**Kick-off: manual repeater pipette**

Laboratories that fill plates and tube racks want to draw liquid once and give it out in many equal doses. We will make a hand-held, hand-powered repeater pipette for the disposable syringe tips they already use. Plan for 20,000 a year at a works cost of €20, tooling apart.

**The tip is given**
- Neck 22 mm in diameter, 6 mm high, under a flange of 26 mm by 4.5 mm.
- Plunger rod 4.5 mm, with a head 7 mm across and 6 mm high. Pushed home, the head's underside stands 6.7 mm above the flange.
- Plunger stroke 50 mm for the nominal volume, so 1 mm gives one fiftieth of it. The plunger can be drawn 3 mm further.

**What it must do**
- Five dose sizes, from one to five fiftieths of the tip. One fill gives at least 40 doses at the smallest and 7 at the largest.
- If less than the set dose is left, nothing comes out.
- A filled tip cannot be released by accident.
- It works in one hand, left or right. While dosing it is at most 220 mm long, 38 mm wide and 75 mm deep, without the tip.
- Aim at 100 g without a tip. People hold it for hours.
- The dosing control bears a 30 N thumb push. Loading, filling and releasing need no more than 15 N.
- Life: 500,000 doses.
- Use at 4 to 40 °C. The handle stays dry inside, is wiped with water or isopropanol, and is never autoclaved.

**Who makes it**
We mould, assemble and calibrate laboratory instruments in house. Our usual suppliers cover turning, milling, die casting, sheet and strip work, sintered and injection-moulded metal, springs, rubber, extrusions, plating, printing and electronics.

## Design

**What one fill asks of the drive**

One fiftieth of the tip is 1 mm of plunger, so the doses are 1 to 5 mm. Forty small doses use 40 of the 50 mm, which leaves some stroke for taking up play and for a reserve at the end. The heaviest load is the 30 N thumb push. The lever multiplies it before it reaches the plunger drive.

**Counting teeth instead of measuring thumb travel**

A gripping plate on a smooth rod would be light and cheap. But 0.05 mm of slip is 5 % of a 1 mm dose. I take a rack with 1 mm pitch and a pawl, so that a dose is a whole number of teeth. The teeth are 0.5 mm deep and 3.2 mm wide.

**One lever swing, five doses**

The dial could move the lever's upper stop. Then its cam would carry the lever's return force, and the paddle would rest at five heights. Instead the lever always swings 15° between the two ends of the cover's window, and a thin steel tongue masks the rack. The pawl rides down the tongue, drops over its edge into the teeth, and pushes until the paddle lands.

At setting n the tongue's edge stands n + 0.9 mm above the stroke's end. The right tooth is caught anywhere from n + 0.45 to n + 1.35 mm, so the dial's accuracy does not enter the dose. The pawl's pin moves 2 × 27.5 × sin 7.5° = 7.2 mm, enough for the 5.9 mm of setting 5.

A cam groove in the dial's back moves the tongue 1 mm a number. It dwells for 7° to each side of each number.

**A pivot at the back of the hand**

A lever pivoted at the housing's seam would have only 26 mm of radius at the thumb and need 30° of swing for the same travel. With the pivot 25 mm behind the seam the thumb has 51 mm, and the whole still fits the 75 mm depth.

The rack then takes 30 × 51 / 27.5 = 56 N. At the pawl pin the lever's two legs, each about 2.8 × 12 mm, bend under 30 × 23.5 = 705 N·mm, or about 5 MPa. Glass-filled PA6 suits all three levers.

An acetal frame, the bridge, holds pivot, return spring and rack guide in one piece. Of the housing, mainly the shell's beds behind the rack then affect the mesh.

**Steel where the dose is counted**

An acetal rack would save about 11 g. But 56 N on a 3.2 × 0.5 mm tooth face is 35 MPa, on an edge that must last 500,000 doses. Between 4 and 40 °C acetal also grows 0.2 mm over 50 mm, and steel 0.02 mm. I choose hardened 420 stainless for rack and pawl, and pay in mass.

Milling 57 tooth gaps into each of 20,000 racks does not suit €20. Metal injection moulding gives teeth, guide shoulders and end nose in one shot. It asks for even sections and a flat side to sinter on.

**Never a short dose**

A nose on the rack's top stands 1.2 mm above the teeth. When less than a dose is left it runs under the tongue's ramp and lifts the tongue by 1.05 mm. The pawl stays off the teeth and the lever runs idle. The last dose ends at least 2.3 mm above the slide's lower stop.

**Loading the tip from the side**

Pushed in from below, the 26 mm flange would leave (38 − 26) / 2 = 6 mm a side for latch, latch travel and wall. From the front, a plain groove takes the flange, and two leaf springs press it on its lip. The plunger's head slides into a pocket between two acetal jaws. A spring-steel clamp squeezes the jaws over two cams. These stand 0.35 mm a side into the clamp's legs: 0.15 mm closes the jaws on the head, and 0.2 mm grips it. A clamp 0.1 mm too loose a side still leaves 0.1 mm of grip.

The clamp is 15 mm wide, and the cover's slot above it only 8.5 mm. Once the slide has risen 9 mm, the top of the clamp's web catches behind the cover, and the clamp cannot open.

**Filling and holding**

The jaws' block, the rack and the filling lever form one slide with 51 mm of travel between stops in the shell. A steel plate on the slide carries two fingers that rub on the cover. They hold the slide at any height and drop into notches at the bottom, so opening the clamp does not lift it.

**Tools that open in one direction**

Shell and cover are ABS mouldings that meet at a seam, flat above the foot. Both are pulled front to back without side cores, and so are the bridge and the filling lever. The dial's hook ledges are formed through windows in its floor. Only the lid, the dosing lever and the block need side cores. This is where the cost aim decides most.

Block, bridge, dial and lid are acetal. The tongue, slot plate, flange springs and plunger spring are stamped from one 0.3 mm hard 301 strip. The detent spring takes 0.4 mm and the clamp 0.8 mm. Inside bend radii are four thicknesses. The follower pin is cold headed, and the two leg springs are coiled.

Bought parts are seven 2.2 × 13 screws, one 2.9 × 9.5 screw, a 4 × 22 pivot pin, knurled pins of 3 × 16 and 2 × 16 mm, and two grooved 2 × 6 pins.

**Building from the cover backwards**

1. Build pawl, springs and pins into the dosing lever, hang it in the bridge, and set this drive on the cover's bosses.
2. Slide in the tongue with its riveted pin, then the slot plate.
3. Put rack, plunger spring and clamp on the block, and feed the rack up through the bridge.
4. Add the filling lever from the front and its screw from behind.
5. Clip the flange springs into the shell, close it, and drive six screws.
6. Fit dial, detent spring, screw and printed lid. Weigh water doses.

**Where the design stands against the brief**

Two pads on the jaws stand 0.25 mm in the way of the clamp's legs and hold it shut. The model below still lacks a catch that keeps it shut until the slide is at its lowest place. It must have one before it is released for tooling.

- *Cost €20:* not costed. Parts and assembly have to be priced before release. Two-part tools, moulded metal, shared strip and standard pins serve it.
- *Tip fit:* to be tested on production tips. The jaws' pocket has 0.3 mm of play on the head.
- *Five doses, 40 and 7 a fill:* met, with 48 and 8 after the first stroke. That stroke is 0.3 mm short after a full fill and must be discarded.
- *No short dose:* to be tested. The nose's height and timing leave only tenths of a millimetre.
- *Filled tip locked:* missed for the last 9 mm of slide height, where the clamp can still open at least partly. Above that the clamp is locked, but only friction under the two flange springs and the plunger's rod, which can bend, keep the flange in its open groove. The sideways pull that frees a filled tip has to be worked out, and the foot may need a stop in front of the flange. Besides its pads the clamp needs a catch that frees it only at the slide's lowest place; its form and the force to open it have to be worked out, and it may add a part.
- *One hand, left or right:* to be tested. All levers lie on the mid-plane, but the thumb must follow the filling lever over 51 mm and reach the dial.
- *Size:* met, at 200 × 33 × 67 mm against 220 × 38 × 75 mm. The opened clamp lever reaches 77 mm, but not while dosing.
- *100 g:* missed, at an estimated 124 g. The rack accounts for about 1,760 mm³ × 0.0077 g/mm³ = 14 g. Even in acetal it would leave 124 − 11 = 113 g, so I ask the buyer: is 124 g acceptable?
- *30 N thumb push:* to be tested. The mean stress is low, but the corners where the legs meet the window shield need proof.
- *15 N for other actions:* to be tested. I estimate 9.5 N to insert a tip, 5.7 N to shut the clamp, 13 N to start a fill, 7 N to open the clamp and 9 N to pull the tip out. Over cams of 0.45 mm a clamp 0.1 mm too tight a side, with friction of 0.3, could need 17 N, as it would grip by 0.4 mm. Over cams of 0.35 mm it grips by 0.3 mm and needs 17 × 0.3 / 0.4 = 13 N. The test must also show that the jaws hold the plunger's head with this lighter grip.
- *500,000 doses:* to be tested, above all the pawl's edge sliding on the thin tongue.
- *4 to 40 °C and wiping:* to be tested, with isopropanol on the ABS near its screws and on the lid's print.

Other points stay open. The dial's click may be stiffer than the 25 N·mm I aim at, perhaps 60; the detent spring then needs a narrower or longer arm. The lid's hooks hold on narrow ledges, and their grip has to be worked out. Its five ticks are alike, so the numerals 1 to 5 must be printed beside them; the model does not have them yet. Shell and cover keep some sharp inside corners, which must be rounded, and thin walls beside the screws, which must be thickened. Some moulds have steep shut-offs, which need more draft. Dose accuracy is unproven until water is weighed.

design.py (build123d, millimetres) builds the pieces and their assembly, and ends with product, the parts list, where each made piece names the folder of its shop programs. Its other words: bodies: what moves as one, the first standing still; joins: how the copies of a body hold; joints: a tree, each at 0 in the pose drawn; after: joints that move first; holds_by: the pair that keeps a setting, or hand, or load; loose: taken away before the rest moves; stops: copies that meet at the end of a range; followers: pushed along until they touch; springs: their two ends; order: each copy with the way it comes from, and how far; show: about six seconds of the product at work; stands: false if it is held, hung or bolted down; pushed: stays until it is moved on; bends: pressed aside as the other moves; yearly: how many are made in a year; spec: the ratings, loads, sizes and flows of such a product. Part 1 of 2:

FILE: design.py
import functools
from math import asin, atan2, cos, degrees, hypot, radians, sin, tan

from build123d import *


# Housing. x = 0 is the seam between shell and cover; the levers point to +x.
LENGTH, WIDTH, FRONT = 200, 33, 8.5
HALF, WALL, DRAFT = WIDTH / 2, 2, 0.75
SLOPE = tan(radians(DRAFT))
KEEL = [(-20, -2), (-35, 105), (-20.3, 201)]  # the back is one arc, which two hollows interrupt
BACK_R, CROWN_AXIS = 16, 20
GRIP_X = -16.5
HOLLOW_X, HOLLOW_Z, HOLLOW_R = -17, 148.5, 13
BULGE_Z, BULGE_R, HEEL_Z, HEEL_R = 119, 14, 22.5, 4
FLUTES, FLUTE_PITCH, FLUTE_Z, FLUTE_R, FLUTE_DEPTH = 15, 5, 31, 6, 0.5
COVER_Z, COVE_R, SEAM_GAP, HORN_Z = 20, 5, 0.2, 174
COVER_X = 6  # inside of the cover's face
HUMP_X, HUMP_R = 14.2, 47
SLOT_W, SLOT_TOP, SHOULDER_Z, CHANNEL_W = 8.5, 104, 36, 18
WINDOW_W, BEVEL = 19.4, 0.7
SCREW_X, PILOT_D, SCREW_HOLE_D, HEAD_HOLE_D = -7.5, 1.8, 2.4, 4.6
LOW_SCREW, MID_SCREW, TOP_SCREW = (12.3, 30), (11.3, 102.3), (11.3, 155)  # y, z
SCREWS = [(s * y, z) for y, z in (LOW_SCREW, MID_SCREW, TOP_SCREW) for s in (-1, 1)]
BOSS_D, COVER_BOSS_D, SPIGOT = 7.2, 4.6, 1.5
FLOOR_X, GUIDE_W, STOP_Z = -13.5, 20, 34
WEBS_Z, WEB = (148, 165), 1.6  # carry the tongue

TIP_X, NECK_D, FLANGE_T, HEAD_D, HEAD_H, ROD_D, TIP_PLAY = -4, 22, 4.5, 7, 6, 4.5, 0.3
LIP_Z, LEDGE_Z, LEDGE_H, SLIT_H, SLIT_X, NOSE_X = 5.8, 12.8, 2.8, 1.7, 0.3, 6.5
FLANGE_SPRING_Y, FLANGE_SPRING_W, FLANGE_SPRING_Z = 12.2, 3, 10.1
RIB_Z = LIP_Z + FLANGE_T + 0.5  # stops the flange before its springs yield
RIB_W, RIB_GAP = 1.6, FLANGE_SPRING_W + 0.7  # each spring flexes freely between two ribs
FLANGE_D, FLANGE_Z, TIP_EDGE_R = 26, LIP_Z + 0.2, 0.5  # the flange lies on the high end of the drafted lip
TIP_WAY = 50

# Dial
DIAL_Z, DIAL_X, DIAL_H, DIAL_RIBS = LENGTH - HALF, 0.1, 8.4, 48
SETTINGS, SETTING = 5, 2
STEP = 360 / SETTINGS
LID_D, LID_H = 30, 2.4
CUP_D, CUP_FLOOR, CATCH_Z, BARB, HOOK_L, HOOK_W, HOOK_X = 28, 3.3, 2.7, 0.5, 7.9, 5, 1  # the lid's two hooks stand off centre, and so key it
POST_D, POST_TUBE_D, POST_RIB, POST_X, DETENT_R, NOTCH = 8, 5.6, 1.4, 3.6, 9.5, 0.7
CAM_R, CAM_DEPTH, DWELL, FOLLOWER_D = 11.5, 1.7, 0.1, 2  # the groove's radius at setting 1; it dwells so much of a step to each side of a number
FOLLOWER_HEAD = [(0, 2.4), (0.8, 2.4), (FOLLOWER_D / 2, 2.2), (FOLLOWER_D / 2, 0.8), (1.75, 0.8), (1.75, 0), (FOLLOWER_D / 2, 0)]

# Dispensing lever and ratchet
PIVOT_X, PIVOT_Z, PIVOT_D, PIVOT_L = -25, 127, 4, 22
SWING, PADDLE_W, PADDLE_T, LEVER_L = 15, 18.8, 7.6, 58
SHIELD_R, SHIELD_ARC, SHIELD_W = 36.5, 22, 23
PADDLE_SIDE = [(SHIELD_R - 1.5, -PADDLE_T / 2), (LEVER_L, -3.2), (LEVER_L, 2), (SHIELD_R - 1.5, PADDLE_T / 2)]
LEG_GAP, LEG_T, SPRING_PIN_R, PAWL_PIN_R = 11, 2.7, 14, 27.5
SPRING_PIN_D, PAWL_PIN_D, PIN_L = 3, 2, 16
LEVER_HOLES = [(0, PIVOT_D + 0.2), (SPRING_PIN_R, SPRING_PIN_D - 0.03), (PAWL_PIN_R, PAWL_PIN_D - 0.02)]
PITCH, TOOTH_H, TRAVEL = 1, 0.5, 51
RESERVE = 2.3  # the last dose ends so far above the lower stop, clear of the slide's detent
EDGE_LEAD = 0.9  # the pawl takes the set tooth while the tongue's edge stands 0.45 to 1.35 above that tooth's face
RACK_X, RACK_W, RACK_Z, NOSE_H = -3.1, 5, 39, 1.2
TOOTH_W, REBATE = 3.2, 1.5  # the rack is guided on the shoulders beside its teeth
PAWL_TIP, PAWL_W, PAWL_EYE = (-5.8, -17.2), 5, 2.1  # from its pin, in mesh
LEAF_T, BEND_R = 0.3, 4  # the leaves' strip; an inside bend radius is so many thicknesses
TONGUE_X, TONGUE_W, TONGUE_FLAT = RACK_X + 0.15, 10, 13  # the flat end gives way to a loaded pawl, and lifts an idle one
RAMP_H = NOSE_H + 0.55  # the nose passes under the follower pin's tail
PAWL_X = PIVOT_X + PAWL_PIN_R * cos(radians(SWING / 2))
PAWL_RISE = PAWL_PIN_R * sin(radians(SWING / 2))
END_Z = PIVOT_Z - PAWL_RISE + PAWL_TIP[1]  # where every stroke ends
EDGE_Z = END_Z + SETTING * PITCH + EDGE_LEAD  # the tongue's edge
RACK_TOP = END_Z + TONGUE_FLAT + 3.65 - RESERVE  # the nose reaches the tongue's ramp as the last dose begins
FOLLOWER_Z = DIAL_Z - CAM_R + (SETTING - 1) * PITCH
PAWL_LIFT = degrees(asin((PAWL_X - TONGUE_X - LEAF_T) / hypot(*PAWL_TIP)) + atan2(PAWL_TIP[0], -PAWL_TIP[1]))

# Leg springs. A leg is its direction, its length and its y; the return spring bears under the spring pin and on the bridge, the pawl spring on that pin and on the pawl
RETURN_WIRE, RETURN_COIL, RETURN_TURNS, RETURN_PRELOAD = 1.4, 5.9, 5, 25
RETURN_LEGS = [(SWING / 2 - degrees(asin((RETURN_COIL + RETURN_WIRE + SPRING_PIN_D) / 2 / SPRING_PIN_R)), 15, -4.6), (-30, 17, 4.6)]
PAWL_WIRE, PAWL_COIL, PAWL_TURNS, PAWL_PRELOAD, PAWL_SPRING_Y, PAWL_HOOK = 0.4, 2.8, 3, 23, 3.9, 4
PAWL_LEGS = [(180 + SWING / 2 - degrees(asin((PAWL_COIL + PAWL_WIRE + SPRING_PIN_D) / 2 / (PAWL_PIN_R - SPRING_PIN_R))), 15, 1), (-67.4, 7, -1)]

# Slide: its pieces are drawn at its lowest place, and stand LIFT higher
LIFT = 45
BLOCK_W, BLOCK_X, BLOCK_Z, BLOCK_TOP, JAW_Z, JAW_X = 13.2, 5, 32.5, 47.5, 15.5, 1.5
SEAT_Z, ROOT_T = 23.5, 1.4  # the shoulder that pushes the plunger's head; the jaws' roots
HEAD_Z = SEAT_Z - HEAD_H - TIP_PLAY  # the ledge that lifts the head
BRIDGE_Z, BRIDGE_X, BED_X = BLOCK_TOP + TRAVEL, RACK_X + 0.2, RACK_X - RACK_W - 0.1
CHEEK_Y, CHEEK_T, CHEEK_TOP, FORK_H = LEG_GAP / 2 + LEG_T + 0.1, 2, 147, 7.6
BAR_X, BAR_W, BAR_Z = -14, 3, 112.8  # the return spring's abutment
CHEEK_BACK = [(BRIDGE_X, CHEEK_TOP - 0.05), (PIVOT_X + 8, PIVOT_Z + 10), (PIVOT_X + 3, PIVOT_Z + FORK_H / 2 + 0.1), (PIVOT_X - 1.3, PIVOT_Z + FORK_H / 2),
              (PIVOT_X - 1.3, PIVOT_Z - FORK_H / 2), (PIVOT_X + 3, PIVOT_Z - FORK_H / 2 - 0.1), (BAR_X, BAR_Z + 5), (BAR_X, BAR_Z), (BRIDGE_X, 106.2)]
FILL_SCREW_Z, FILL_BOSS_D, FILL_BOSS_X = 43.5, 5, -0.8
FILL_Z, FILL_TOP, FILL_X = 40, 66, 30.5
FILL_SIDE = [(FRONT + 0.2, FILL_Z), (9.6, FILL_Z + 0.05), (18, FILL_TOP - 6.2), (FILL_X, FILL_TOP - 4.6), (FILL_X, FILL_TOP - 1), (14.3, FILL_TOP), (FRONT + 0.2, 51.5)]
CLAMP_T, CLAMP_W, CLAMP_X, CLAMP_Z, CLAMP_TOP, CLAMP_BACK = 0.8, 15, 5.4, 13.6, 27, -11
CLAMP_PIN, CLAMP_ARM, CLAMP_SWING = (-5, 41), 4.7, 50
FLARE_X, FLARE = -8.9, 20  # the legs' ends are bent out, and slide on to the cams
LEG_Y, WEB_X = (CLAMP_W - CLAMP_T) / 2, CLAMP_X - CLAMP_T / 2
CLAMP_PATH = [(x, s * y) for s in (1, -1) for x, y in [(CLAMP_BACK, LEG_Y + (FLARE_X - CLAMP_BACK) * tan(radians(FLARE))), (FLARE_X, LEG_Y), (WEB_X, LEG_Y)][::s]]
DROP, SIN_OPEN, COS_OPEN = CLAMP_PIN[1] - SHOULDER_Z - 0.1, sin(radians(CLAMP_SWING)), cos(radians(CLAMP_SWING))
GUSSET = [(CLAMP_PIN[0] + CLAMP_ARM / 2, CLAMP_PIN[1] - (DROP + CLAMP_ARM / 2 * SIN_OPEN) / COS_OPEN),
          (CLAMP_PIN[0] + ((CLAMP_PIN[1] - CLAMP_TOP) * COS_OPEN - DROP) / SIN_OPEN, CLAMP_TOP)]  # open, this edge lies flat on the cover's shoulder
CLAMP_LEVER_SIDE = [(CLAMP_X, CLAMP_Z), (16, 13.4), (24.1, 3.5), (26.4, 5.4), (13.2, 29.4), (CLAMP_X, 29.6)]
CLAMP_PIN_D, CLAMP_PIN_L, CLAMP_HOLE_D = 2, 6, 2.2  # the pins are driven until they meet the rack
CAM_Z, SQUEEZE = SEAT_Z - HEAD_H / 2, 0.35
PAD_X, PAD_Z, PAD_D, PAD_H, PAD_RAMP = 0.5, 29, 2.8, 0.25, 20  # a round pad on each springy jaw
LEG_TOP = 31.5  # behind the arms the legs' flared ends reach up to the pads
STUDS_Z, STUD_D = (16.8, 24.3), 2.4

# Leaves: mid-lines in x and z, and outlines
FLANGE_PATH = [(SLIT_X + 0.8, LEDGE_Z + LEDGE_H - 0.05), (NOSE_X + 0.15, LEDGE_Z + LEDGE_H + 0.2), (NOSE_X + 0.15, LEDGE_Z - 0.2), (4.2, LEDGE_Z - 0.05),
               (-0.5, FLANGE_SPRING_Z), (-7.5, FLANGE_SPRING_Z), (-12.7, LEDGE_Z - 0.33)]
TAIL_L, TAIL_W = 3, 1.4  # the tail narrows, and has room to slide in the foot's curve
DETENT_W, DETENT_T, DETENT_HOLE_D = 3, 0.4, 3
DETENT_PATH = [(-3.5, DETENT_T / 2), (-2.1, DETENT_T / 2), (0, -1.2), (1.8, 0)]
DETENT_HUB = [(-3.5, DETENT_R + DETENT_W / 2, 0), (-5.2, DETENT_R + DETENT_W / 2, 3), (-11, 5, 4), (-11, -5, 4), (-0.75, -5, 0.3), (-0.75, -2.7, 0.3), (0.75, -2.7, 0.3), (0.75, -5, 0.3),
              (4, -5, 2), (4, 3.5, 3), (-3.2, 3.5, 1.2), (-3.2, 0.5, 1.45), (-6.2, 0.5, 1.45), (-6.2, DETENT_R - DETENT_W / 2, 2.5), (-3.5, DETENT_R - DETENT_W / 2, 0)]  # x, y, radius
TONGUE_L = FOLLOWER_Z - EDGE_Z + 2.5
TONGUE_PATH = [(LEAF_T / 2, 0), (LEAF_T / 2, TONGUE_FLAT + 0.5), (LEAF_T / 2 + RAMP_H, TONGUE_FLAT + 0.5 + RAMP_H), (LEAF_T / 2 + RAMP_H, TONGUE_L)]
TONGUE_SIDE = [(RACK_W / 2, 0), (RACK_W / 2, 28), (TONGUE_W / 2, 33), (TONGUE_W / 2, TONGUE_L - 2), (TONGUE_W / 2 - 2, TONGUE_L)]
PLATE_X, PLATE_W, PLATE_Z, PLATE_TOP, PLATE_R, PLATE_HOLE_D = BLOCK_X + LEAF_T, 9.6, FILL_Z - 1, 110, 2, FILL_BOSS_D + 0.2
STEM_W, RUNNER_W = 8, 1.3  # the plate's stem is keyed between the block's runners
FINGER_Y, FINGER_W, FINGER_Z, FINGER_TOP, FINGER_NOSE = 7.1, 3.2, 49.5, 53, 39
FINGER_PATH = [(PLATE_X + LEAF_T / 2, BLOCK_TOP), (PLATE_X + LEAF_T / 2, BLOCK_TOP - 0.5), (5.6, FINGER_NOSE + 1.4), (6.8, FINGER_NOSE), (5.8, FINGER_NOSE - 1.5)]  # as it lies in its notch
FINGER_IN, FINGER_OUT = FINGER_Y - FINGER_W / 2, FINGER_Y + FINGER_W / 2
PLATE_SIDE = [(STEM_W / 2, PLATE_Z, PLATE_R), (STEM_W / 2, BLOCK_TOP - 1, 1), (2.4, FINGER_Z, 0.8), (FINGER_IN, FINGER_Z, 1.7), (FINGER_IN, BLOCK_TOP, 0),
              (FINGER_OUT, BLOCK_TOP, 0), (FINGER_OUT, FINGER_TOP, 1), (PLATE_W / 2, FINGER_TOP, 0.5), (PLATE_W / 2, PLATE_TOP, PLATE_R)]  # y, z, radius
FINGER_NOTCH = [(COVER_X, FINGER_NOSE + 1.1), (COVER_X + 0.75, FINGER_NOSE + 0.15), (COVER_X + 0.75, FINGER_NOSE - 0.7), (COVER_X, FINGER_NOSE - 1.8)]
PLUNGER_PATH = [(BLOCK_X + LEAF_T / 2, BLOCK_TOP), (BLOCK_X + LEAF_T / 2, BLOCK_Z - 1.5), (0.5, SEAT_Z + 1), (TIP_X, SEAT_Z - 1.3), (TIP_X - 2.5, SEAT_Z - 0.3)]
PLUNGER_SIDE = [(2, BLOCK_Z + 1.5), (STEM_W / 2, PLATE_Z), (STEM_W / 2, BLOCK_TOP)]
UP, DOWN = (Align.CENTER, Align.CENTER, Align.MIN), (Align.CENTER, Align.CENTER, Align.MAX)


def across(x):
    """A sketch plane square to x; its axes are y and z."""
    return Plane.YZ.offset(x)


def polar(r, angle):
    return Vector(r * cos(radians(angle)), r * sin(radians(angle)))


def both_sides(side):
    return [*side, *[(-u, v) for u, v in side[::-1]]]


def wedge(width, widest, back, front):
    """A tall prism that gives side faces their draft: it narrows both ways from x = widest."""
    side = [(x, width / 2 - SLOPE * abs(x - widest)) for x in sorted({back, widest, front})]
    with BuildPart() as prism:
        with BuildSketch():
            Polygon(*[(x, -y) for x, y in side], *side[::-1], align=None)
        extrude(amount=1.1 * LENGTH, both=True)
    return prism.part


def leaf(path, width, t=LEAF_T):
    """Spring strip bent along a path in x and z."""
    with BuildPart() as strip:
        with BuildLine(Plane.XZ) as line:
            FilletPolyline(*path, radius=(BEND_R + 0.5) * t)
        with BuildSketch(Plane(line.line @ 0, x_dir=(0, 1, 0), z_dir=line.line % 0)):
            Rectangle(width, t)
        sweep(path=line.line)
    return strip.part


def creases(body):
    """The edges along which two faces meet at an angle."""
    normals = {}
    for face in body.faces():
        for edge in face.edges().filter_by(lambda e: e.length > 0.01):
            normals.setdefault(edge, []).append(face.normal_at(edge.center()))
    return [edge for edge, pair in normals.items() if pair[0].get_angle(pair[-1]) > 10]


@functools.cache
def hull(wall):
    """The shell's outer body, or the room that lies so far inside it."""
    with BuildPart() as body:
        with BuildSketch(Plane.XZ) as keel:
            with BuildLine():
                ThreePointArc(*KEEL)
                Polyline(KEEL[2], (20, KEEL[2][1]), (20, KEEL[0][1]), KEEL[0])
            make_face()
            Polygon((20, 0), (20, LENGTH + 20 * SLOPE), (-40, LENGTH - 40 * SLOPE), (-40, -10), (20, -10), align=None, mode=Mode.INTERSECT)
            fillet(keel.vertices().group_by(Axis.Y, tol_digits=-1)[-1].sort_by(Axis.X)[0], HALF)
            if wall:
                offset(amount=-wall, kind=Kind.INTERSECTION)
        extrude(amount=WIDTH, both=True)
        add(wedge(WIDTH - 2 * wall + 20 * SLOPE, 10, -40, 10), mode=Mode.INTERSECT)
        fillet([e for e in body.edges() if abs(e.center().Y) > 5 and e.center().X < 0 and e.center().Z > 50], BACK_R - wall)
        with BuildSketch(Plane.XZ) as back:  # finger hollow and grip, crowned across
            corners = [(HOLLOW_X, HOLLOW_Z + 13.3, HOLLOW_R), (HOLLOW_X, HOLLOW_Z - 12.8, HOLLOW_R), (GRIP_X, BULGE_Z - 1, BULGE_R), (GRIP_X, HEEL_Z, HEEL_R)]
            Polygon((15, -10), (15, 210), (-45, 210), (-45, HOLLOW_Z + 14.5), corners[0][:2], corners[1][:2], (-45, HOLLOW_Z - 14), (-45, BULGE_Z + 1),
                    corners[2][:2], corners[3][:2], (-45, HEEL_Z - 3), (-45, -10), align=None)
            for x, z, r in corners:
                fillet(back.vertices().sort_by_distance((x, z, 0))[0], r)
            if wall:
                offset(amount=-wall, kind=Kind.INTERSECTION)
        crown = Axis((CROWN_AXIS, 0, 0), (0, 0, 1))
        add(revolve(axis=crown, mode=Mode.PRIVATE).rotate(crown, 180), mode=Mode.INTERSECT)
    return body.part


def make_shell():
    ledge_top, nose = LEDGE_Z + LEDGE_H - 0.04, NOSE_X - LEDGE_H / 2
    with BuildPart() as post:  # the dial turns on the edges of four ribs
        with BuildSketch(across(POST_X)), Locations((0, DIAL_Z)):
            Rectangle(WIDTH, POST_RIB)
            Rectangle(POST_RIB, WIDTH)
            Circle(POST_D / 2, mode=Mode.INTERSECT)
            Circle(POST_TUBE_D / 2)
        extrude(amount=-30, taper=-0.5)
    with BuildPart() as inside:  # what stands in the room
        with BuildSketch(across(10)):
            with Locations((0, LIP_Z - 5)):
                Rectangle(WIDTH, 10)
        with BuildSketch(across(10)):
            with Locations((0, (LEDGE_Z + COVER_Z) / 2)):
                Rectangle(WIDTH, COVER_Z - LEDGE_Z)
        extrude(amount=-45, taper=-0.5)
        with BuildSketch(Plane.XZ):  # the flange springs clip on this nose; the lip's edge is bevelled
            Polygon((nose, LEDGE_Z - 1), (11, LEDGE_Z - 1), (11, ledge_top + SLIT_H + 0.2), (-22, ledge_top + SLIT_H - 0.15), (-22, ledge_top + 0.27), (nose, ledge_top), align=None)
            with Locations((nose, ledge_top - LEDGE_H / 2)):
                Circle(LEDGE_H / 2, mode=Mode.SUBTRACT)
            Polygon((FRONT - 1.5, LIP_Z + 0.2), (FRONT + 1.5, LIP_Z - 1.5), (FRONT + 1.5, LIP_Z + 0.2), align=None)
        extrude(amount=WIDTH, both=True, mode=Mode.SUBTRACT)
        with BuildSketch(across(SLIT_X)):
            with Locations((0, ledge_top + SLIT_H / 2)):
                Rectangle(CHANNEL_W + 3, SLIT_H + 1)
        extrude(amount=-27, taper=-0.5)
        with BuildSketch(across(nose - 0.5)):  # a rib to each side keeps the spring in line, and stops the flange
            with GridLocations(2 * FLANGE_SPRING_Y, 0, 2, 1), GridLocations(RIB_GAP + RIB_W, 0, 2, 1), Locations((0, RIB_Z + 1.5)):
                Rectangle(RIB_W, 3)
        add(split(extrude(amount=-27, taper=-0.5, mode=Mode.PRIVATE), Plane((1, 0, RIB_Z), z_dir=(-1, 0, 2)), mode=Mode.PRIVATE))
        with BuildSketch(across(COVE_R)):
            with Locations((0, COVER_Z + COVE_R / 2)):
                Rectangle(GUIDE_W + 2.8, COVE_R + 1)
        extrude(amount=-COVE_R - 1, taper=-0.5)
        with BuildSketch(across(0)):
            with Locations((0, (COVER_Z - 1 + BRIDGE_Z) / 2)):
                Rectangle(GUIDE_W + 3, BRIDGE_Z - COVER_Z + 1)
            with Locations(*[(s * (y + 2), z) for y, z in (LOW_SCREW, TOP_SCREW) for s in (-1, 1)]):
                SlotCenterToCenter(4, BOSS_D)
        extrude(amount=-35, taper=-0.5)
        with BuildSketch(across(TONGUE_X + RAMP_H - 0.1)):
            with Locations(*[(0, z) for z in WEBS_Z]):
                Rectangle(WIDTH, WEB - 0.2)
        extrude(amount=-35, taper=-0.5)
        with BuildSketch(across(BRIDGE_X)):
            with Locations(*[(s * (MID_SCREW[0] + 2), MID_SCREW[1]) for s in (-1, 1)]):
                SlotCenterToCenter(4, BOSS_D)
            with Locations((0, BRIDGE_Z + 0.5)):
                Rectangle(WIDTH, 3)
        extrude(amount=-15, taper=-0.5)
        with BuildSketch(across(PIVOT_X - PIVOT_D / 2 - 0.05)):  # pads keep the pivot in the bridge's forks
            with GridLocations(2 * CHEEK_Y + 6, 0, 2, 1), Locations((0, PIVOT_Z)):
                Rectangle(6, PIVOT_D + 1)
        extrude(amount=-8, taper=-0.5)
        for width, z, length in ((RACK_W + 3.6, BRIDGE_Z, 8), (RACK_W + 1.4, sum(WEBS_Z) / 2, 24)):
            with BuildSketch(across(BED_X - 0.6)):
                with Locations((0, z)):
                    Rectangle(width, length)
            extrude(amount=10, taper=-3, mode=Mode.SUBTRACT)
        with BuildSketch(across(BED_X)):  # the rack's two beds; a ramp leads on to the upper one
            with Locations((0, BRIDGE_Z + 6)):
                Rectangle(WEB, 11)
            with Locations((0, WEBS_Z[1])):
                Rectangle(WEB - 0.2, WEBS_Z[1] - WEBS_Z[0] + 7, align=(Align.CENTER, Align.MAX))
        add(extrude(amount=-24, taper=-0.5, mode=Mode.PRIVATE) - Pos(BED_X, 0, WEBS_Z[0] - 7) * Rot(0, 15, 0) * Box(2, 4, 10))
        with BuildSketch(across(FLOOR_X)):  # the block's channel; its step is the lower stop
            with Locations((0, (STOP_Z + BRIDGE_Z) / 2)):
                Rectangle(GUIDE_W, BRIDGE_Z - STOP_Z)
            with Locations((0, STOP_Z - 12)):
                Rectangle(CHANNEL_W, 26)
        extrude(amount=25, taper=-0.5, mode=Mode.SUBTRACT)
        with BuildSketch(across(FLOOR_X)):
            with Locations((0, COVER_Z)):
                Rectangle(CHANNEL_W, 22)
        extrude(amount=-20, taper=0.5, mode=Mode.SUBTRACT)
        with BuildSketch(across(-1)):  # lead-in for the block
            with Locations((0, (STOP_Z + BRIDGE_Z) / 2)):
                Rectangle(GUIDE_W + 0.1, BRIDGE_Z - STOP_Z - 2)
        extrude(amount=1.5, taper=-25, mode=Mode.SUBTRACT)
        add(post)
        with BuildSketch(across(-3)), Locations((0, DIAL_Z)):
            Rectangle(2 * POST_D, POST_RIB - 0.2)
            Rectangle(POST_RIB - 0.2, 2 * POST_D)
        extrude(amount=-25, taper=-0.5)
    with BuildPart() as shell:
        add(hull(0))
        fillet([e for e in creases(shell) if e.center().X < -5 and e.center().Z > 5], 1.5)
        with BuildSketch(Plane.XZ) as seam:
            Polygon((0, 210), (-45, 210), (-45, (45 + FRONT) * SLOPE), (FRONT, 0), (FRONT, COVER_Z - FRONT * SLOPE), (0, COVER_Z), align=None)
            fillet(seam.vertices().sort_by_distance((0, COVER_Z, 0))[0], COVE_R)
        extrude(amount=WIDTH, both=True, mode=Mode.INTERSECT)
        fillet([e for e in creases(shell) if e.center().Z < 1 or e.center().X > FRONT - 0.1 and e.center().Z < 15], 1)
        with BuildSketch(Plane.XZ):
            with Locations(*[(GRIP_X + FLUTE_DEPTH - FLUTE_R, FLUTE_Z + k * FLUTE_PITCH) for k in range(FLUTES)]):
                Circle(FLUTE_R)
            split(bisect_by=Plane.YZ.offset(GRIP_X - 0.1))
        crown = Axis((CROWN_AXIS + 6, 0, 0), (0, 0, 1))
        add(revolve(axis=crown, revolution_arc=60, mode=Mode.PRIVATE).rotate(crown, -30), mode=Mode.SUBTRACT)
        add(hull(WALL) - inside.part, mode=Mode.SUBTRACT)
        with BuildSketch(Plane.XY.offset(-1)):  # the neck's opening
            r, x = (NECK_D + TIP_PLAY) / 2, TIP_X + TIP_PLAY / 2
            with Locations((x, 0)):
                Circle(r)
            side = [(x, r), (FRONT - 1, r + (FRONT - 1 - x) * SLOPE), (FRONT + 1, r + 1.6)]
            Polygon(*[(u, -v) for u, v in side], *side[::-1], align=None)
        extrude(amount=LIP_Z + 2, mode=Mode.SUBTRACT)
        add(split(post.part, across(-1), mode=Mode.PRIVATE))
        with Locations(across(POST_X) * Pos(0, DIAL_Z)):  # a key for the detent spring, and the screw's hole
            with Locations((0, 0.6 - POST_D / 2)):
                Box(POST_RIB, 1, 2)
            Cone(1, 1.2, 25.3, align=DOWN, mode=Mode.SUBTRACT)
        for x, d, reach, places in ((SCREW_X, HEAD_HOLE_D, -20, SCREWS), (SCREW_X, SCREW_HOLE_D, 8, SCREWS), (-SPIGOT - 0.2, COVER_BOSS_D + 0.15, 2, SCREWS[:2] + SCREWS[4:])):
            with BuildSketch(across(x)):
                with Locations(*places):
                    Circle(d / 2)
            extrude(amount=reach, taper=-0.5, mode=Mode.SUBTRACT)
    return shell.part


def make_cover():
    inner_r = SHIELD_R + 0.3
    with BuildPart() as room:
        with BuildSketch(Plane.XZ):
            with Locations((PIVOT_X, PIVOT_Z)):
                Circle(inner_r)
            with Locations((COVER_X, COVER_Z + WALL)):
                Rectangle(8, HORN_Z - COVER_Z - WALL, align=(Align.MAX, Align.MIN))
            split(bisect_by=Plane.YZ.offset(-2))
        extrude(amount=HALF, both=True)
        add(wedge(WIDTH - 2 * WALL, 0, -3, 20), mode=Mode.INTERSECT)
        with BuildSketch(across(-3)):
            with Locations((0, DIAL_Z)):
                Circle(HALF + 2)
            with GridLocations(CHANNEL_W + 1, 0, 2, 1), Locations((0, SHOULDER_Z - 0.3)):
                Rectangle(2, SHOULDER_Z - COVER_Z, align=(Align.CENTER, Align.MAX))
            with GridLocations(WIDTH - 10, 0, 2, 1), Locations((0, CHEEK_TOP - 0.7)):  # ribs that back the bridge's cheeks
                Rectangle(WIDTH - TONGUE_W - 10.4, 1.3)
            with Locations((0, COVER_Z + 2), (0, HORN_Z)):
                Rectangle(WIDTH, 8)
            with Locations(*[(y + (1.5 if y > 0 else -1.5), z) for y, z in SCREWS]):
                SlotCenterToCenter(3, COVER_BOSS_D)
        extrude(amount=12, taper=-DRAFT, mode=Mode.SUBTRACT)
    with BuildPart() as cover:
        with BuildSketch(Plane.XZ) as side:
            with Locations((HUMP_X - HUMP_R, PIVOT_Z)):
                Circle(HUMP_R)
            split(bisect_by=Plane.YZ.offset(1))
            Polygon((0, COVER_Z + SEAM_GAP), (FRONT, COVER_Z + SEAM_GAP + FRONT * SLOPE), (FRONT, HORN_Z), (0, HORN_Z + FRONT * SLOPE), align=None)
            fillet(side.vertices().filter_by_position(Axis.X, FRONT - 0.01, FRONT + 0.01).filter_by_position(Axis.Y, 50, 160), 6)
            fillet(side.vertices().sort_by_distance((0, COVER_Z, 0))[0], COVE_R)
        extrude(amount=WIDTH, both=True)
        add(wedge(WIDTH, 0, -1, 20), mode=Mode.INTERSECT)
        fillet([e for e in cover.edges() if abs(e.center().Y) > 10 and min(v.X for v in e.vertices()) > FRONT - 0.1], 1)
        with BuildSketch(across(0)):
            with Locations((0, DIAL_Z)):
                Circle(HALF + 0.3)
        extrude(amount=10, taper=-DRAFT, mode=Mode.SUBTRACT)
        with Locations(across(FRONT - BEVEL - 0.1) * Pos(0, DIAL_Z)):
            Cone(HALF + 0.3, HALF + 1.3, 1, align=UP, mode=Mode.SUBTRACT)
        add(room.part, mode=Mode.SUBTRACT)
        with BuildSketch(across(0)):  # the clamp opens only below the slot's shoulders
            with Locations((0, SHOULDER_Z)):
                Rectangle(CHANNEL_W, 20, align=(Align.CENTER, Align.MAX))
        extrude(amount=10, taper=-DRAFT, mode=Mode.SUBTRACT)
        with BuildSketch(across(5)):
            with Locations((0, SLOT_TOP)):
                Rectangle(SLOT_W, SLOT_TOP - SHOULDER_Z + 2, align=(Align.CENTER, Align.MAX))
        extrude(amount=6, taper=-DRAFT, mode=Mode.SUBTRACT)
        with BuildSketch(Plane.XZ), Locations((PIVOT_X, PIVOT_Z)):  # the paddle lands flat on the window's ends
            Polygon(*[Vector(p).rotate(Axis.Z, SWING / 2 * (1 if p[1] > 0 else -1)) for p in PADDLE_SIDE], align=None)
        add(extrude(amount=HALF, both=True, mode=Mode.PRIVATE) & wedge(WINDOW_W + 22 * SLOPE, 20, 0, 20), mode=Mode.SUBTRACT)
        chamfer([e for e in creases(cover) if abs(e.center().Y) < 10 and e.center().X > HUMP_X - 1.5], BEVEL)
        with Locations(across(FRONT)), Locations((0, DIAL_Z - HALF - 2.5, 0.8)):  # index dot
            Sphere(1.2, mode=Mode.SUBTRACT)
        with BuildSketch(across(0)):  # spigots
            with Locations(*SCREWS[:2], *SCREWS[4:]):
                Circle(COVER_BOSS_D / 2)
        extrude(amount=-SPIGOT, taper=DRAFT)
        chamfer(cover.edges().group_by(Axis.X)[0], 0.4)
        with BuildSketch(across(0)):  # the tongue runs in two notches
            with Locations((0, DIAL_Z)):
                Circle(HALF + 1.7)
                Circle(HALF + 0.4, mode=Mode.SUBTRACT)
            Rectangle(TONGUE_W + 4, 2 * DIAL_Z, mode=Mode.INTERSECT)
            with GridLocations(TONGUE_W + 2.2, 0, 2, 1), Locations((0, CHEEK_TOP - 0.7)):
                Rectangle(1.8, 1.3)
        extrude(amount=-2.2, taper=DRAFT)
        with BuildSketch(across(TONGUE_X + RAMP_H + LEAF_T + 0.15)):
            with Locations((0, DIAL_Z - HALF)):
                Rectangle(TONGUE_W + 0.3, 6)
        extrude(amount=-2, taper=-10, mode=Mode.SUBTRACT)
        with BuildSketch(across(BLOCK_X)):  # guides keep the slot plate over the slot
            with GridLocations(PLATE_W + 1.6, 0, 2, 1), Locations((0, SLOT_TOP + 2.5)):
                Rectangle(1.3, 3.2)
        extrude(amount=2.5, taper=-DRAFT)
        with BuildSketch(Plane.XZ.offset(-FINGER_Y), Plane.XZ.offset(FINGER_Y)):  # the plate's fingers drop in here at the slide's lowest place
            Polygon(*FINGER_NOTCH, align=None)
        extrude(amount=FINGER_W / 2 + 0.4, both=True, mode=Mode.SUBTRACT)
        with BuildSketch(across(FRONT - 1.7)):
            with Locations(*SCREWS):
                Circle(PILOT_D / 2 - 0.05)
        extrude(amount=-10, taper=-0.5, mode=Mode.SUBTRACT)
    return cover.part


def hook_windows():  # they open to the dial's back, so that the ledges for the lid's hooks are no undercuts
    r = CUP_D / 2 - 0.05
    with BuildPart() as windows:
        with BuildSketch(Plane.XZ):
            Polygon((r - 1.5, 0), (r + BARB + 0.15, 0), (r + BARB + 0.1, CATCH_Z - 0.36), (r, CATCH_Z), (r, CUP_FLOOR), (r - 1.45, CUP_FLOOR), align=None)
        revolve(axis=Axis.Z)
        with BuildSketch(), Locations((HOOK_X, 0)):
            Rectangle(HOOK_W + 0.1, WIDTH)
        extrude(amount=CUP_FLOOR, taper=DRAFT, mode=Mode.INTERSECT)
    return windows.part


def make_dial():
    with BuildPart() as dial:
        Cone(HALF, HALF - DIAL_H * SLOPE, DIAL_H, align=UP)
        with PolarLocations(HALF + 0.35, DIAL_RIBS, start_angle=180 / DIAL_RIBS):
            Cone(0.8, 0.8 + DIAL_H * SLOPE, DIAL_H, align=UP, mode=Mode.SUBTRACT)
        with BuildSketch(Plane.XZ):  # bore and cup
            r = CUP_D / 2
            Polygon((0, 0), (POST_D / 2 + 0.12, 0), (POST_D / 2 + 0.15, CUP_FLOOR), (r - 0.05, CUP_FLOOR), (r + 0.05, DIAL_H), (0, DIAL_H), align=None)
        revolve(axis=Axis.Z, mode=Mode.SUBTRACT)
        add(hook_windows(), mode=Mode.SUBTRACT)
        with Locations((r, 0, DIAL_H)):  # a blade lifts the lid here
            Box(6, 3.5, 1.2, mode=Mode.SUBTRACT)
        with BuildSketch():  # cam: one pitch nearer the centre for each number
            for side, mode in ((1, Mode.ADD), (-1, Mode.SUBTRACT)):
                with BuildLine():
                    Spline(*cam_wall(side), periodic=True)
                make_face(mode=mode)
        extrude(amount=CAM_DEPTH, mode=Mode.SUBTRACT)
        for k in range(SETTINGS):  # detent notches
            with BuildSketch(Plane.XZ.rotated((0, 0, k * STEP)).offset(-DETENT_R)):
                Polygon((0, CUP_FLOOR - NOTCH), (2, CUP_FLOOR - NOTCH + 2 * tan(radians(30))), (-2, CUP_FLOOR - NOTCH + 2 * tan(radians(30))), align=None)
            extrude(amount=2, both=True, mode=Mode.SUBTRACT)
    return dial.part


def cam_wall(side):
    """Points on the outer (1) or inner (-1) wall of the cam groove, which dwells at each number."""
    def centre(k):
        n, part = divmod(k % SETTINGS, 1)
        rise = (1 - cos(radians(180 * min(max((part - DWELL) / (1 - 2 * DWELL), 0), 1)))) / 2 * (1 if n < SETTINGS - 1 else 1 - SETTINGS)
        return polar(CAM_R - PITCH * (n + rise), -90 + STEP * (k + 1 - SETTING))
    steps = [k / 20 for k in range(20 * SETTINGS)]
    return [centre(k) + (centre(k + 0.001) - centre(k - 0.001)).normalized().cross(Vector(0, 0, side)) * (FOLLOWER_D / 2 + 0.1) for k in steps]


def make_dial_lid():
    r, catch, tip = CUP_D / 2 - 0.1, CATCH_Z - DIAL_H, -HOOK_L
    with BuildPart() as lid:
        with BuildSketch(Plane.XZ) as half:  # the skirt
            Polygon((0, 0.5), (r - 1.15, 0.5), (r - 0.85, tip + 1.2), (r - 0.5, tip), (r, tip), (r + BARB, catch - 0.7), (r + BARB, catch - 0.3), (r, catch), (r, 0),
                    (LID_D / 2, 0), (LID_D / 2 - LID_H * SLOPE, LID_H), (0, LID_H), align=None)
            fillet(half.vertices().sort_by_distance((LID_D / 2, LID_H, 0))[0], 1.2)
        revolve(axis=Axis.Z)
        with BuildSketch(Plane.XZ):  # of the skirt, two hooks and two short arcs are left
            for s in (-1, 1):
                Polygon(*[(HOOK_X + s * (HOOK_W / 2 + u), z) for u, z in ((0.1, 0), (-0.2, tip), (HALF, tip), (HALF, -2), (1.7, -2), (1.6, 0))[::s]], align=None)
        extrude(amount=HALF, both=True, mode=Mode.SUBTRACT)
        with BuildSketch(Plane.XY.offset(LID_H)):  # a tick for each number
            with PolarLocations(11.5, SETTINGS, start_angle=-90):
                SlotOverall(3.5, 0.8)
        extrude(amount=-0.3, mode=Mode.SUBTRACT)
    return lid.part


def make_detent_spring():
    with BuildPart() as spring:
        with BuildSketch() as flat:
            Polygon(*[p[:2] for p in DETENT_HUB], align=None)
            for x, y, r in DETENT_HUB[1:-1]:
                fillet(flat.vertices().sort_by_distance((x, y, 0))[0], r)
            Circle(DETENT_HOLE_D / 2, mode=Mode.SUBTRACT)
        extrude(amount=DETENT_T)
        add(Pos(0, DETENT_R) * leaf(DETENT_PATH, DETENT_W, DETENT_T))
    return spring.part


def make_flange_spring():
    end, half = FLANGE_PATH[-1][0], FLANGE_SPRING_W / 2
    with BuildPart() as spring:
        add(leaf(FLANGE_PATH, FLANGE_SPRING_W))
        with BuildSketch():
            for s in (-1, 1):
                Polygon(*[(end - TAIL_L, s * (TAIL_W - half)), (end + TAIL_L, s * half), (end - TAIL_L, s * half)][::s], align=None)
        extrude(amount=COVER_Z, mode=Mode.SUBTRACT)
    return spring.part


def make_tongue():
    with BuildPart() as tongue:
        add(leaf(TONGUE_PATH, TONGUE_W + 2))
        with BuildSketch(across(-1)):
            Polygon(*both_sides(TONGUE_SIDE), align=None)
            with Locations((0, FOLLOWER_Z - EDGE_Z)):
                Circle(FOLLOWER_D / 2 + 0.05, mode=Mode.SUBTRACT)
        extrude(amount=4, mode=Mode.INTERSECT)
    return tongue.part


def make_follower_pin(tail=((1.5, -LEAF_T), (1.5, -0.55), (1.3, -0.75), (0, -0.75))):  # with its tail riveted over
    with BuildPart() as pin:
        with BuildSketch(Plane.XZ):
            Polygon(*FOLLOWER_HEAD, (FOLLOWER_D / 2, -LEAF_T), *tail, align=None)
        revolve(axis=Axis.Z)
    return pin.part


def make_dispensing_lever():
    root = SHIELD_R - 3
    with BuildPart() as paddle:
        with BuildSketch(Plane.XZ) as side:
            Polygon(*PADDLE_SIDE, align=None)
            fillet(side.vertices().sort_by_distance((LEVER_L, 3, 0))[0], 3)
        extrude(amount=PADDLE_W, both=True)
        with BuildSketch() as plan:
            Polygon((root, -PADDLE_W / 2), (LEVER_L - 0.2, 0.5 - PADDLE_W / 2), (LEVER_L - 0.2, PADDLE_W / 2 - 0.5), (root, PADDLE_W / 2), align=None)
            fillet(plan.vertices().group_by(Axis.X)[-1], 2.5)
        extrude(amount=10, both=True, mode=Mode.INTERSECT)
        fillet([e for e in creases(paddle) if e.center().X > root + 3], 0.8)
    with BuildPart() as lever:
        with BuildSketch(Plane.XZ):  # legs
            Circle(3.7)
            Polygon((-0.3, 3.68), (-0.3, -3.68), (root + 1.5, -6.7), (root + 1.5, 6.7), align=None)
        extrude(amount=PADDLE_W, both=True)
        add(wedge(LEG_GAP + 2 * LEG_T, root, -5, 40), mode=Mode.INTERSECT)
        add(wedge(LEG_GAP + 40 * SLOPE, -5, -5, 40), mode=Mode.SUBTRACT)
        with BuildSketch(Plane.XZ):  # the shield shuts the window from inside
            with BuildLine():
                ThreePointArc(polar(SHIELD_R, -SHIELD_ARC), (SHIELD_R, 0), polar(SHIELD_R, SHIELD_ARC))
                ThreePointArc(polar(SHIELD_R - 1, -SHIELD_ARC), (SHIELD_R - 2.2, 0), polar(SHIELD_R - 1, SHIELD_ARC))
                for angle in (-SHIELD_ARC, SHIELD_ARC):
                    Line(polar(SHIELD_R - 1, angle), polar(SHIELD_R, angle))
            make_face()
        extrude(amount=SHIELD_W / 2, both=True)
        add(paddle.part)
        with BuildSketch(across(root)):  # cored from behind
            Rectangle(LEG_GAP - 0.8, 3.2)
        extrude(amount=17, taper=2.5, mode=Mode.SUBTRACT)
        with BuildSketch(Plane.XZ):
            for x, d in LEVER_HOLES:
                with Locations((x, 0)):
                    Circle(d / 2)
        extrude(amount=PADDLE_W, both=True, mode=Mode.SUBTRACT)
    return lever.part


def make_pawl():
    x, z = PAWL_TIP
    with BuildPart() as pawl:
        with BuildSketch(Plane.XZ):
            Circle(PAWL_EYE)
            Polygon(*[(x + u, z + v) for u, v in ((3.7, 9), (1.1, 5.5), (1.1, 1.2), (0, 0.1), (0, 0), (4.8, 0.3))], (PAWL_EYE - 0.02, -0.3), (0.02 - PAWL_EYE, 0.3), align=None)
        extrude(amount=PAWL_W / 2, both=True)
        with BuildSketch(Plane.XZ.offset(PAWL_W / 2)):
            Circle(PAWL_EYE - 0.2)
        extrude(amount=(LEG_GAP - PAWL_W) / 2 - 0.3)
        Cylinder(PAWL_PIN_D / 2 + 0.06, LEG_GAP, rotation=(90, 0, 0), mode=Mode.SUBTRACT)
    return pawl.part


def leg_ends(coil, legs):
    """Root and tip of both legs of a spring that is wound about y."""
    ends = []
    for (heading, length, y), turn in zip(legs, (90, -90)):
        root = polar(coil / 2, heading + turn)
        ends.append([Vector(p.X, y, p.Y) for p in (root, root + polar(length, heading))])
    return ends


def leg_spring(wire, coil, legs, hook=0):
    """A hook is bent across at the end of the second leg."""
    first, second = leg_ends(coil, legs)
    with BuildPart() as spring:  # the coil is drawn as a ring
        Cylinder((coil + wire) / 2 + 0.02, abs(legs[0][2] - legs[1][2]) + wire + 0.04, rotation=(90, 0, 0))
        Cylinder((coil - wire) / 2 - 0.02, WIDTH, rotation=(90, 0, 0), mode=Mode.SUBTRACT)
        for points in (first, second):
            with BuildLine() as leg:
                if hook and points is second:
                    FilletPolyline(*points, points[1] - (0, hook, 0), radius=2 * wire)
                else:
                    Line(*points)
            with BuildSketch(Plane(points[0], z_dir=leg.line % 0)):
                Circle(wire / 2)
            sweep(path=leg.line)
    return spring.part


def make_return_spring():
    return leg_spring(RETURN_WIRE, RETURN_COIL, RETURN_LEGS)


def make_pawl_spring():
    return leg_spring(PAWL_WIRE, PAWL_COIL, PAWL_LEGS, PAWL_HOOK)


def make_bridge():
    low, high, screw_z = BRIDGE_Z + 0.2, MID_SCREW[1] + 2.9, MID_SCREW[1]
    root, tip = leg_ends(RETURN_COIL + RETURN_WIRE, RETURN_LEGS)[1]
    under_leg = [(x, PIVOT_Z + root.Z + (x - PIVOT_X - root.X) * (tip.Z - root.Z) / (tip.X - root.X)) for x in (BAR_X + BAR_W, BAR_X)]
    with BuildPart() as bridge:
        with BuildSketch(Plane.XZ):  # two cheeks: their forks carry the pivot, and both ends bear on the cover
            Polygon((0, screw_z), (0, CHEEK_TOP - 0.1), *CHEEK_BACK, (BRIDGE_X, screw_z), align=None)
            with Locations((PIVOT_X - 2, PIVOT_Z)):
                SlotCenterToCenter(4, PIVOT_D + 0.1, mode=Mode.SUBTRACT)
        extrude(amount=HALF, both=True)
        add(wedge(2 * CHEEK_Y, 0, -30, 0), mode=Mode.SUBTRACT)
        with BuildSketch(Plane.XZ):  # the return spring's leg lies on this bar
            Polygon((BAR_X, BAR_Z), (BAR_X + BAR_W, BAR_Z + 0.1), *under_leg, align=None)
        extrude(amount=CHEEK_Y + 1, both=True)
        add(wedge(2 * (CHEEK_Y + CHEEK_T) + 60 * SLOPE, -30, -30, 1), mode=Mode.INTERSECT)
        with BuildSketch(across(BRIDGE_X)):
            with Locations((0, (low + high) / 2)):
                RectangleRounded(WIDTH - 2 * WALL - 1.6, high - low, 1)
        extrude(amount=-BRIDGE_X, taper=DRAFT)
        with BuildSketch(across(0)):  # two cups find the cover's bosses
            for s in (-1, 1):
                y = [s * (CHEEK_Y + u) for u in (-1.4, 0.05, CHEEK_T - 0.05)]
                Polygon(*[(y[0], low + 0.1), (y[2], low + 0.1), (y[2], BAR_Z), (y[1], BAR_Z), (y[1], high - 0.1), (y[0], high - 0.1)][::s], align=None)
            with Locations(*SCREWS[2:4]):
                Circle(COVER_BOSS_D / 2 + 0.08, mode=Mode.SUBTRACT)
        extrude(amount=3, taper=3)
        with BuildSketch(across(0)):  # this lug carries the slot plate
            with Locations((0, (low + high) / 2)):
                Rectangle(PLATE_W - 2, 2)
        extrude(amount=PLATE_X - 0.2, taper=1)
        with BuildSketch(across(BRIDGE_X)):  # the rack's guide bears on its shoulders and sides, and clears its teeth
            with Locations((0, (low + high) / 2)):
                Rectangle(RACK_W + 3, high - low - 0.4)
        extrude(amount=-3.2, taper=DRAFT)
        for x, width, taper in ((RACK_X + 0.8, TOOTH_W + 0.7, DRAFT), (RACK_X - REBATE + 0.15, RACK_W + 0.3, 6)):
            with BuildSketch(across(x)):
                with Locations((0, screw_z)):
                    Rectangle(width, 8)
            extrude(amount=-4, taper=-taper, mode=Mode.SUBTRACT)
        with BuildSketch(across(0)):
            with Locations(*SCREWS[2:4]):
                Circle(SCREW_HOLE_D / 2)
        extrude(amount=BRIDGE_X, mode=Mode.SUBTRACT)
    return bridge.part


def make_rack():
    first, root = END_Z - TRAVEL - RESERVE % PITCH - 0.05, RACK_X - TOOTH_H
    teeth = [(x, first + (k + z) * PITCH) for k in range(TRAVEL // PITCH + SETTINGS + 1) for x, z in ((RACK_X, 0), (root, 0), (root, 0.15), (RACK_X, 0.9))]
    nose = [(RACK_X, RACK_TOP - 1.9), (RACK_X + NOSE_H, RACK_TOP - 1.5), (RACK_X + NOSE_H, RACK_TOP - 0.1)]  # lifts the tongue when less than a dose is left
    with BuildPart() as rack:
        with BuildSketch(Plane.XZ):
            Polygon((RACK_X - RACK_W, RACK_Z), (RACK_X, RACK_Z + RACK_W * SLOPE), *teeth, *nose, (RACK_X - RACK_W, RACK_TOP), align=None)
        extrude(amount=RACK_W, both=True)
        add(wedge(RACK_W, RACK_X - RACK_W, -10, 0), mode=Mode.INTERSECT)
        with BuildSketch(across(RACK_X - REBATE)):
            with GridLocations(TOOTH_W + 2, 0, 2, 1), Locations((0, BLOCK_TOP - 0.5)):
                Rectangle(2, RACK_TOP, align=(Align.CENTER, Align.MIN))
        extrude(amount=RACK_W, taper=-DRAFT, mode=Mode.SUBTRACT)
        with Locations(across(RACK_X)), Locations((0, FILL_SCREW_Z)):
            Cylinder(1.15, 3 * RACK_W, mode=Mode.SUBTRACT)
    return rack.part

def rack_slot():
    with BuildPart() as slot:
        with BuildSketch(across(RACK_X)):
            with Locations((0, RACK_Z + RACK_W * SLOPE)):
                Rectangle(RACK_W, 12, align=(Align.CENTER, Align.MIN))
        extrude(amount=-12, taper=-DRAFT)
    return slot.part


def make_block():
    back, half, inner = FLOOR_X + 0.2, BLOCK_W / 2, CLAMP_W / 2 - CLAMP_T
    slit, pocket = (ROD_D + TIP_PLAY) / 2, (HEAD_D + TIP_PLAY) / 2
    with BuildPart() as block:
        with BuildSketch(across(back)):
            with Locations((0, (JAW_Z + BLOCK_TOP) / 2)):
                Rectangle(BLOCK_W + 0.2, BLOCK_TOP - JAW_Z)
        extrude(amount=BLOCK_X - back, taper=0.5)
        with BuildSketch(across(back + 0.8)):  # guide shoes, whose ends are the lower stop
            with Locations((0, (STOP_Z + BLOCK_TOP) / 2)):
                Rectangle(GUIDE_W - 0.4, BLOCK_TOP - STOP_Z)
        extrude(amount=3.6)
        with BuildSketch(across(CLAMP_BACK - CLAMP_T / 2 * sin(radians(FLARE)))):  # lugs that stop the clamp
            with Locations((0, CAM_Z)):
                Rectangle(CLAMP_W + 2.2, 6)
        extrude(amount=-1.8)
        with BuildSketch(across(BLOCK_X)):  # runners behind the cover
            with GridLocations(STEM_W + 0.2 + RUNNER_W, 0, 2, 1), Locations((0, (BLOCK_Z + BLOCK_TOP) / 2)):
                Rectangle(RUNNER_W, BLOCK_TOP - BLOCK_Z - 1)
        extrude(amount=0.8)
        with BuildSketch(across(BLOCK_X - 1.5)):  # room for the slot plate's fingers
            with GridLocations(2 * FINGER_Y, 0, 2, 1), Locations((0, BLOCK_TOP)):
                Rectangle(FINGER_W + 0.4, 40)
        extrude(amount=3, taper=-DRAFT, mode=Mode.SUBTRACT)
        with BuildSketch(Plane.XY.offset(CAM_Z)):  # cams on which the clamp squeezes the jaws
            side = [(CLAMP_BACK - 1, inner + SQUEEZE), (TIP_X, inner + SQUEEZE), (JAW_X - 1, half - 0.3)]
            Polygon(*[(x, -y) for x, y in side], *side[::-1], align=None)
        extrude(amount=2.5, both=True)
        with Locations(*[Pos(PAD_X, s * inner, PAD_Z) * Rot(-90 * s, 0, 0) for s in (-1, 1)]):  # pads: they catch the shut clamp's gussets, and the open clamp's flares
            flank = PAD_H / tan(radians(PAD_RAMP))
            Cone(PAD_D / 2 + flank, PAD_D / 2 - flank, 2 * PAD_H)
        with BuildSketch(across(JAW_X)):
            with Locations((0, BLOCK_Z)):
                Rectangle(WIDTH, 20, align=(Align.CENTER, Align.MAX))
        extrude(amount=5, taper=-DRAFT, mode=Mode.SUBTRACT)
        with BuildSketch(across(TIP_X - pocket)):  # ridged pocket: the plunger's head lies between a shoulder and a ledge
            Polygon(*both_sides([(pocket + 0.4 * (k % 2 == 0), HEAD_Z + k * (SEAT_Z - HEAD_Z) / 6) for k in range(7)]), align=None)
        extrude(amount=10, taper=-0.5, mode=Mode.SUBTRACT)
        with BuildSketch(across(JAW_X - 1.6)):  # its mouth is flared
            Polygon(*both_sides([(slit, JAW_Z - 1), (slit, HEAD_Z), (pocket, HEAD_Z), (pocket, SEAT_Z), (slit, SEAT_Z), (slit, SEAT_Z + 2.5)]), align=None)
        extrude(amount=1.7, taper=-25, mode=Mode.SUBTRACT)
        with BuildSketch(across(back)):  # the jaws bend in their thin roots
            with Locations((0, BLOCK_Z)):
                RectangleRounded(BLOCK_W - 2 * ROOT_T, BLOCK_Z - SEAT_Z - 2, 1, align=(Align.CENTER, Align.MAX))
            with Locations((0, CAM_Z)):
                Rectangle(2 * slit, 14)
            with Locations((0, (BLOCK_Z + RACK_Z) / 2)):
                RectangleRounded(STEM_W - 0.4, 3, 1)
        extrude(amount=20, taper=-0.5, mode=Mode.SUBTRACT)
        add(rack_slot(), mode=Mode.SUBTRACT)
        for x, d in ((FILL_BOSS_X - 0.2, FILL_BOSS_D + 0.1), (RACK_X, SCREW_HOLE_D)):
            with BuildSketch(across(x)):
                with Locations((0, FILL_SCREW_Z)):
                    Circle(d / 2)
            extrude(amount=8, taper=-0.5, mode=Mode.SUBTRACT)
        with Locations((CLAMP_PIN[0], 0, CLAMP_PIN[1])):
            Cylinder(CLAMP_PIN_D / 2 - 0.02, WIDTH, rotation=(90, 0, 0), mode=Mode.SUBTRACT)
    return block.part


def make_filling_lever():
    base, neck = FILL_SIDE[-1]
    with BuildPart() as lever:
        with BuildSketch(Plane.XZ) as side:
            Polygon(*FILL_SIDE, align=None)
            fillet(side.vertices().sort_by_distance(FILL_SIDE[2])[0], 2.5)
        extrude(amount=PADDLE_W, both=True)
        with BuildSketch() as plan:
            Polygon((FRONT, -PADDLE_W / 2), (FILL_X - 0.2, 0.4 - PADDLE_W / 2), (FILL_X - 0.2, PADDLE_W / 2 - 0.4), (FRONT, PADDLE_W / 2), align=None)
            fillet(plan.vertices().group_by(Axis.X)[-1], 3)
        extrude(amount=FILL_TOP, mode=Mode.INTERSECT)
        fillet([e for e in creases(lever) if e.center().X > 15 or e.center().X > 13 and e.center().Z < neck], 0.7)
        with BuildSketch(across(base)):  # neck and screw boss
            with Locations((0, (FILL_Z + neck) / 2)):
                Rectangle(SLOT_W - 0.4, neck - FILL_Z)
        extrude(amount=PLATE_X + LEAF_T - base, taper=DRAFT)
        with BuildSketch(across(FILL_BOSS_X)):
            with Locations((0, FILL_SCREW_Z)):
                Circle(FILL_BOSS_D / 2 - 0.05)
        extrude(amount=7, taper=-0.5)
        with BuildSketch(across(FRONT - 0.5)):
            with Locations((0, FILL_SCREW_Z)):
                Circle(PILOT_D / 2 - 0.05)
        extrude(amount=-10, taper=-0.5, mode=Mode.SUBTRACT)
        with BuildSketch(Plane.XZ):  # cored from behind
            Polygon((5, neck + 1.2), (12, neck + 1.4), (16, FILL_TOP - 4.2), (22, FILL_TOP - 3.9), (22, FILL_TOP - 2.5), (5, FILL_TOP - 1.6), align=None)
        add(extrude(amount=HALF, both=True, mode=Mode.PRIVATE) & wedge(PADDLE_W - 5, 5, 4, 25), mode=Mode.SUBTRACT)
        with BuildSketch(across(10)):
            with Locations((0, neck - 3)):
                Rectangle(SLOT_W - 4, 3)
        extrude(amount=-5, taper=-DRAFT, mode=Mode.SUBTRACT)
    return lever.part


def make_slot_plate():
    with BuildPart() as plate:
        with BuildSketch(across(PLATE_X)) as flat:
            Polygon(*both_sides([p[:2] for p in PLATE_SIDE]), align=None)
            for y, z, r in filter(lambda p: p[2], PLATE_SIDE):
                fillet([flat.vertices().sort_by_distance((s * y, z, 0))[0] for s in (-1, 1)], r)
            with Locations((0, FILL_SCREW_Z)):
                Circle(PLATE_HOLE_D / 2, mode=Mode.SUBTRACT)
        extrude(amount=LEAF_T)
        with GridLocations(0, 2 * FINGER_Y, 1, 2):  # two fingers rub on the cover and hold the slide, and latch it at its lowest place
            add(leaf(FINGER_PATH, FINGER_W))
    return plate.part


def make_plunger_spring():
    with BuildPart() as spring:
        add(leaf(PLUNGER_PATH, PLATE_W + 1))
        with BuildSketch(across(-10)):
            Polygon(*both_sides([(PLUNGER_SIDE[0][0], JAW_Z), *PLUNGER_SIDE]), align=None)
            with Locations((0, FILL_SCREW_Z)):
                Circle(PLATE_HOLE_D / 2, mode=Mode.SUBTRACT)
        extrude(amount=20, mode=Mode.INTERSECT)
    return spring.part


def make_clamp():
    with BuildPart() as clamp:
        add(Rot(90, 0, 0) * leaf(CLAMP_PATH, 2 * BLOCK_TOP, CLAMP_T))
        with BuildSketch(Plane.XZ) as side:
            arm = CLAMP_PIN[0] - CLAMP_ARM / 2
            Polygon((CLAMP_BACK - 1, CLAMP_Z), (CLAMP_X + 1, CLAMP_Z), (CLAMP_X + 1, CLAMP_TOP), *GUSSET[::-1], (GUSSET[0][0], CLAMP_PIN[1]), (arm, CLAMP_PIN[1]),
                    (arm, LEG_TOP), (CLAMP_BACK - 1, LEG_TOP), align=None)
            fillet(side.vertices().filter_by_position(Axis.X, CLAMP_BACK, CLAMP_X).filter_by_position(Axis.Y, 0, BLOCK_Z), CLAMP_T)
            with Locations(CLAMP_PIN):
                Circle(CLAMP_ARM / 2)
                Circle(CLAMP_HOLE_D / 2, mode=Mode.SUBTRACT)
        extrude(amount=HALF, both=True, mode=Mode.INTERSECT)
        with BuildSketch(across(CLAMP_X)):
            with Locations(*[(0, z) for z in STUDS_Z]):
                Circle(STUD_D / 2 + 0.05)
        extrude(amount=-CLAMP_T, mode=Mode.SUBTRACT)
    return clamp.part
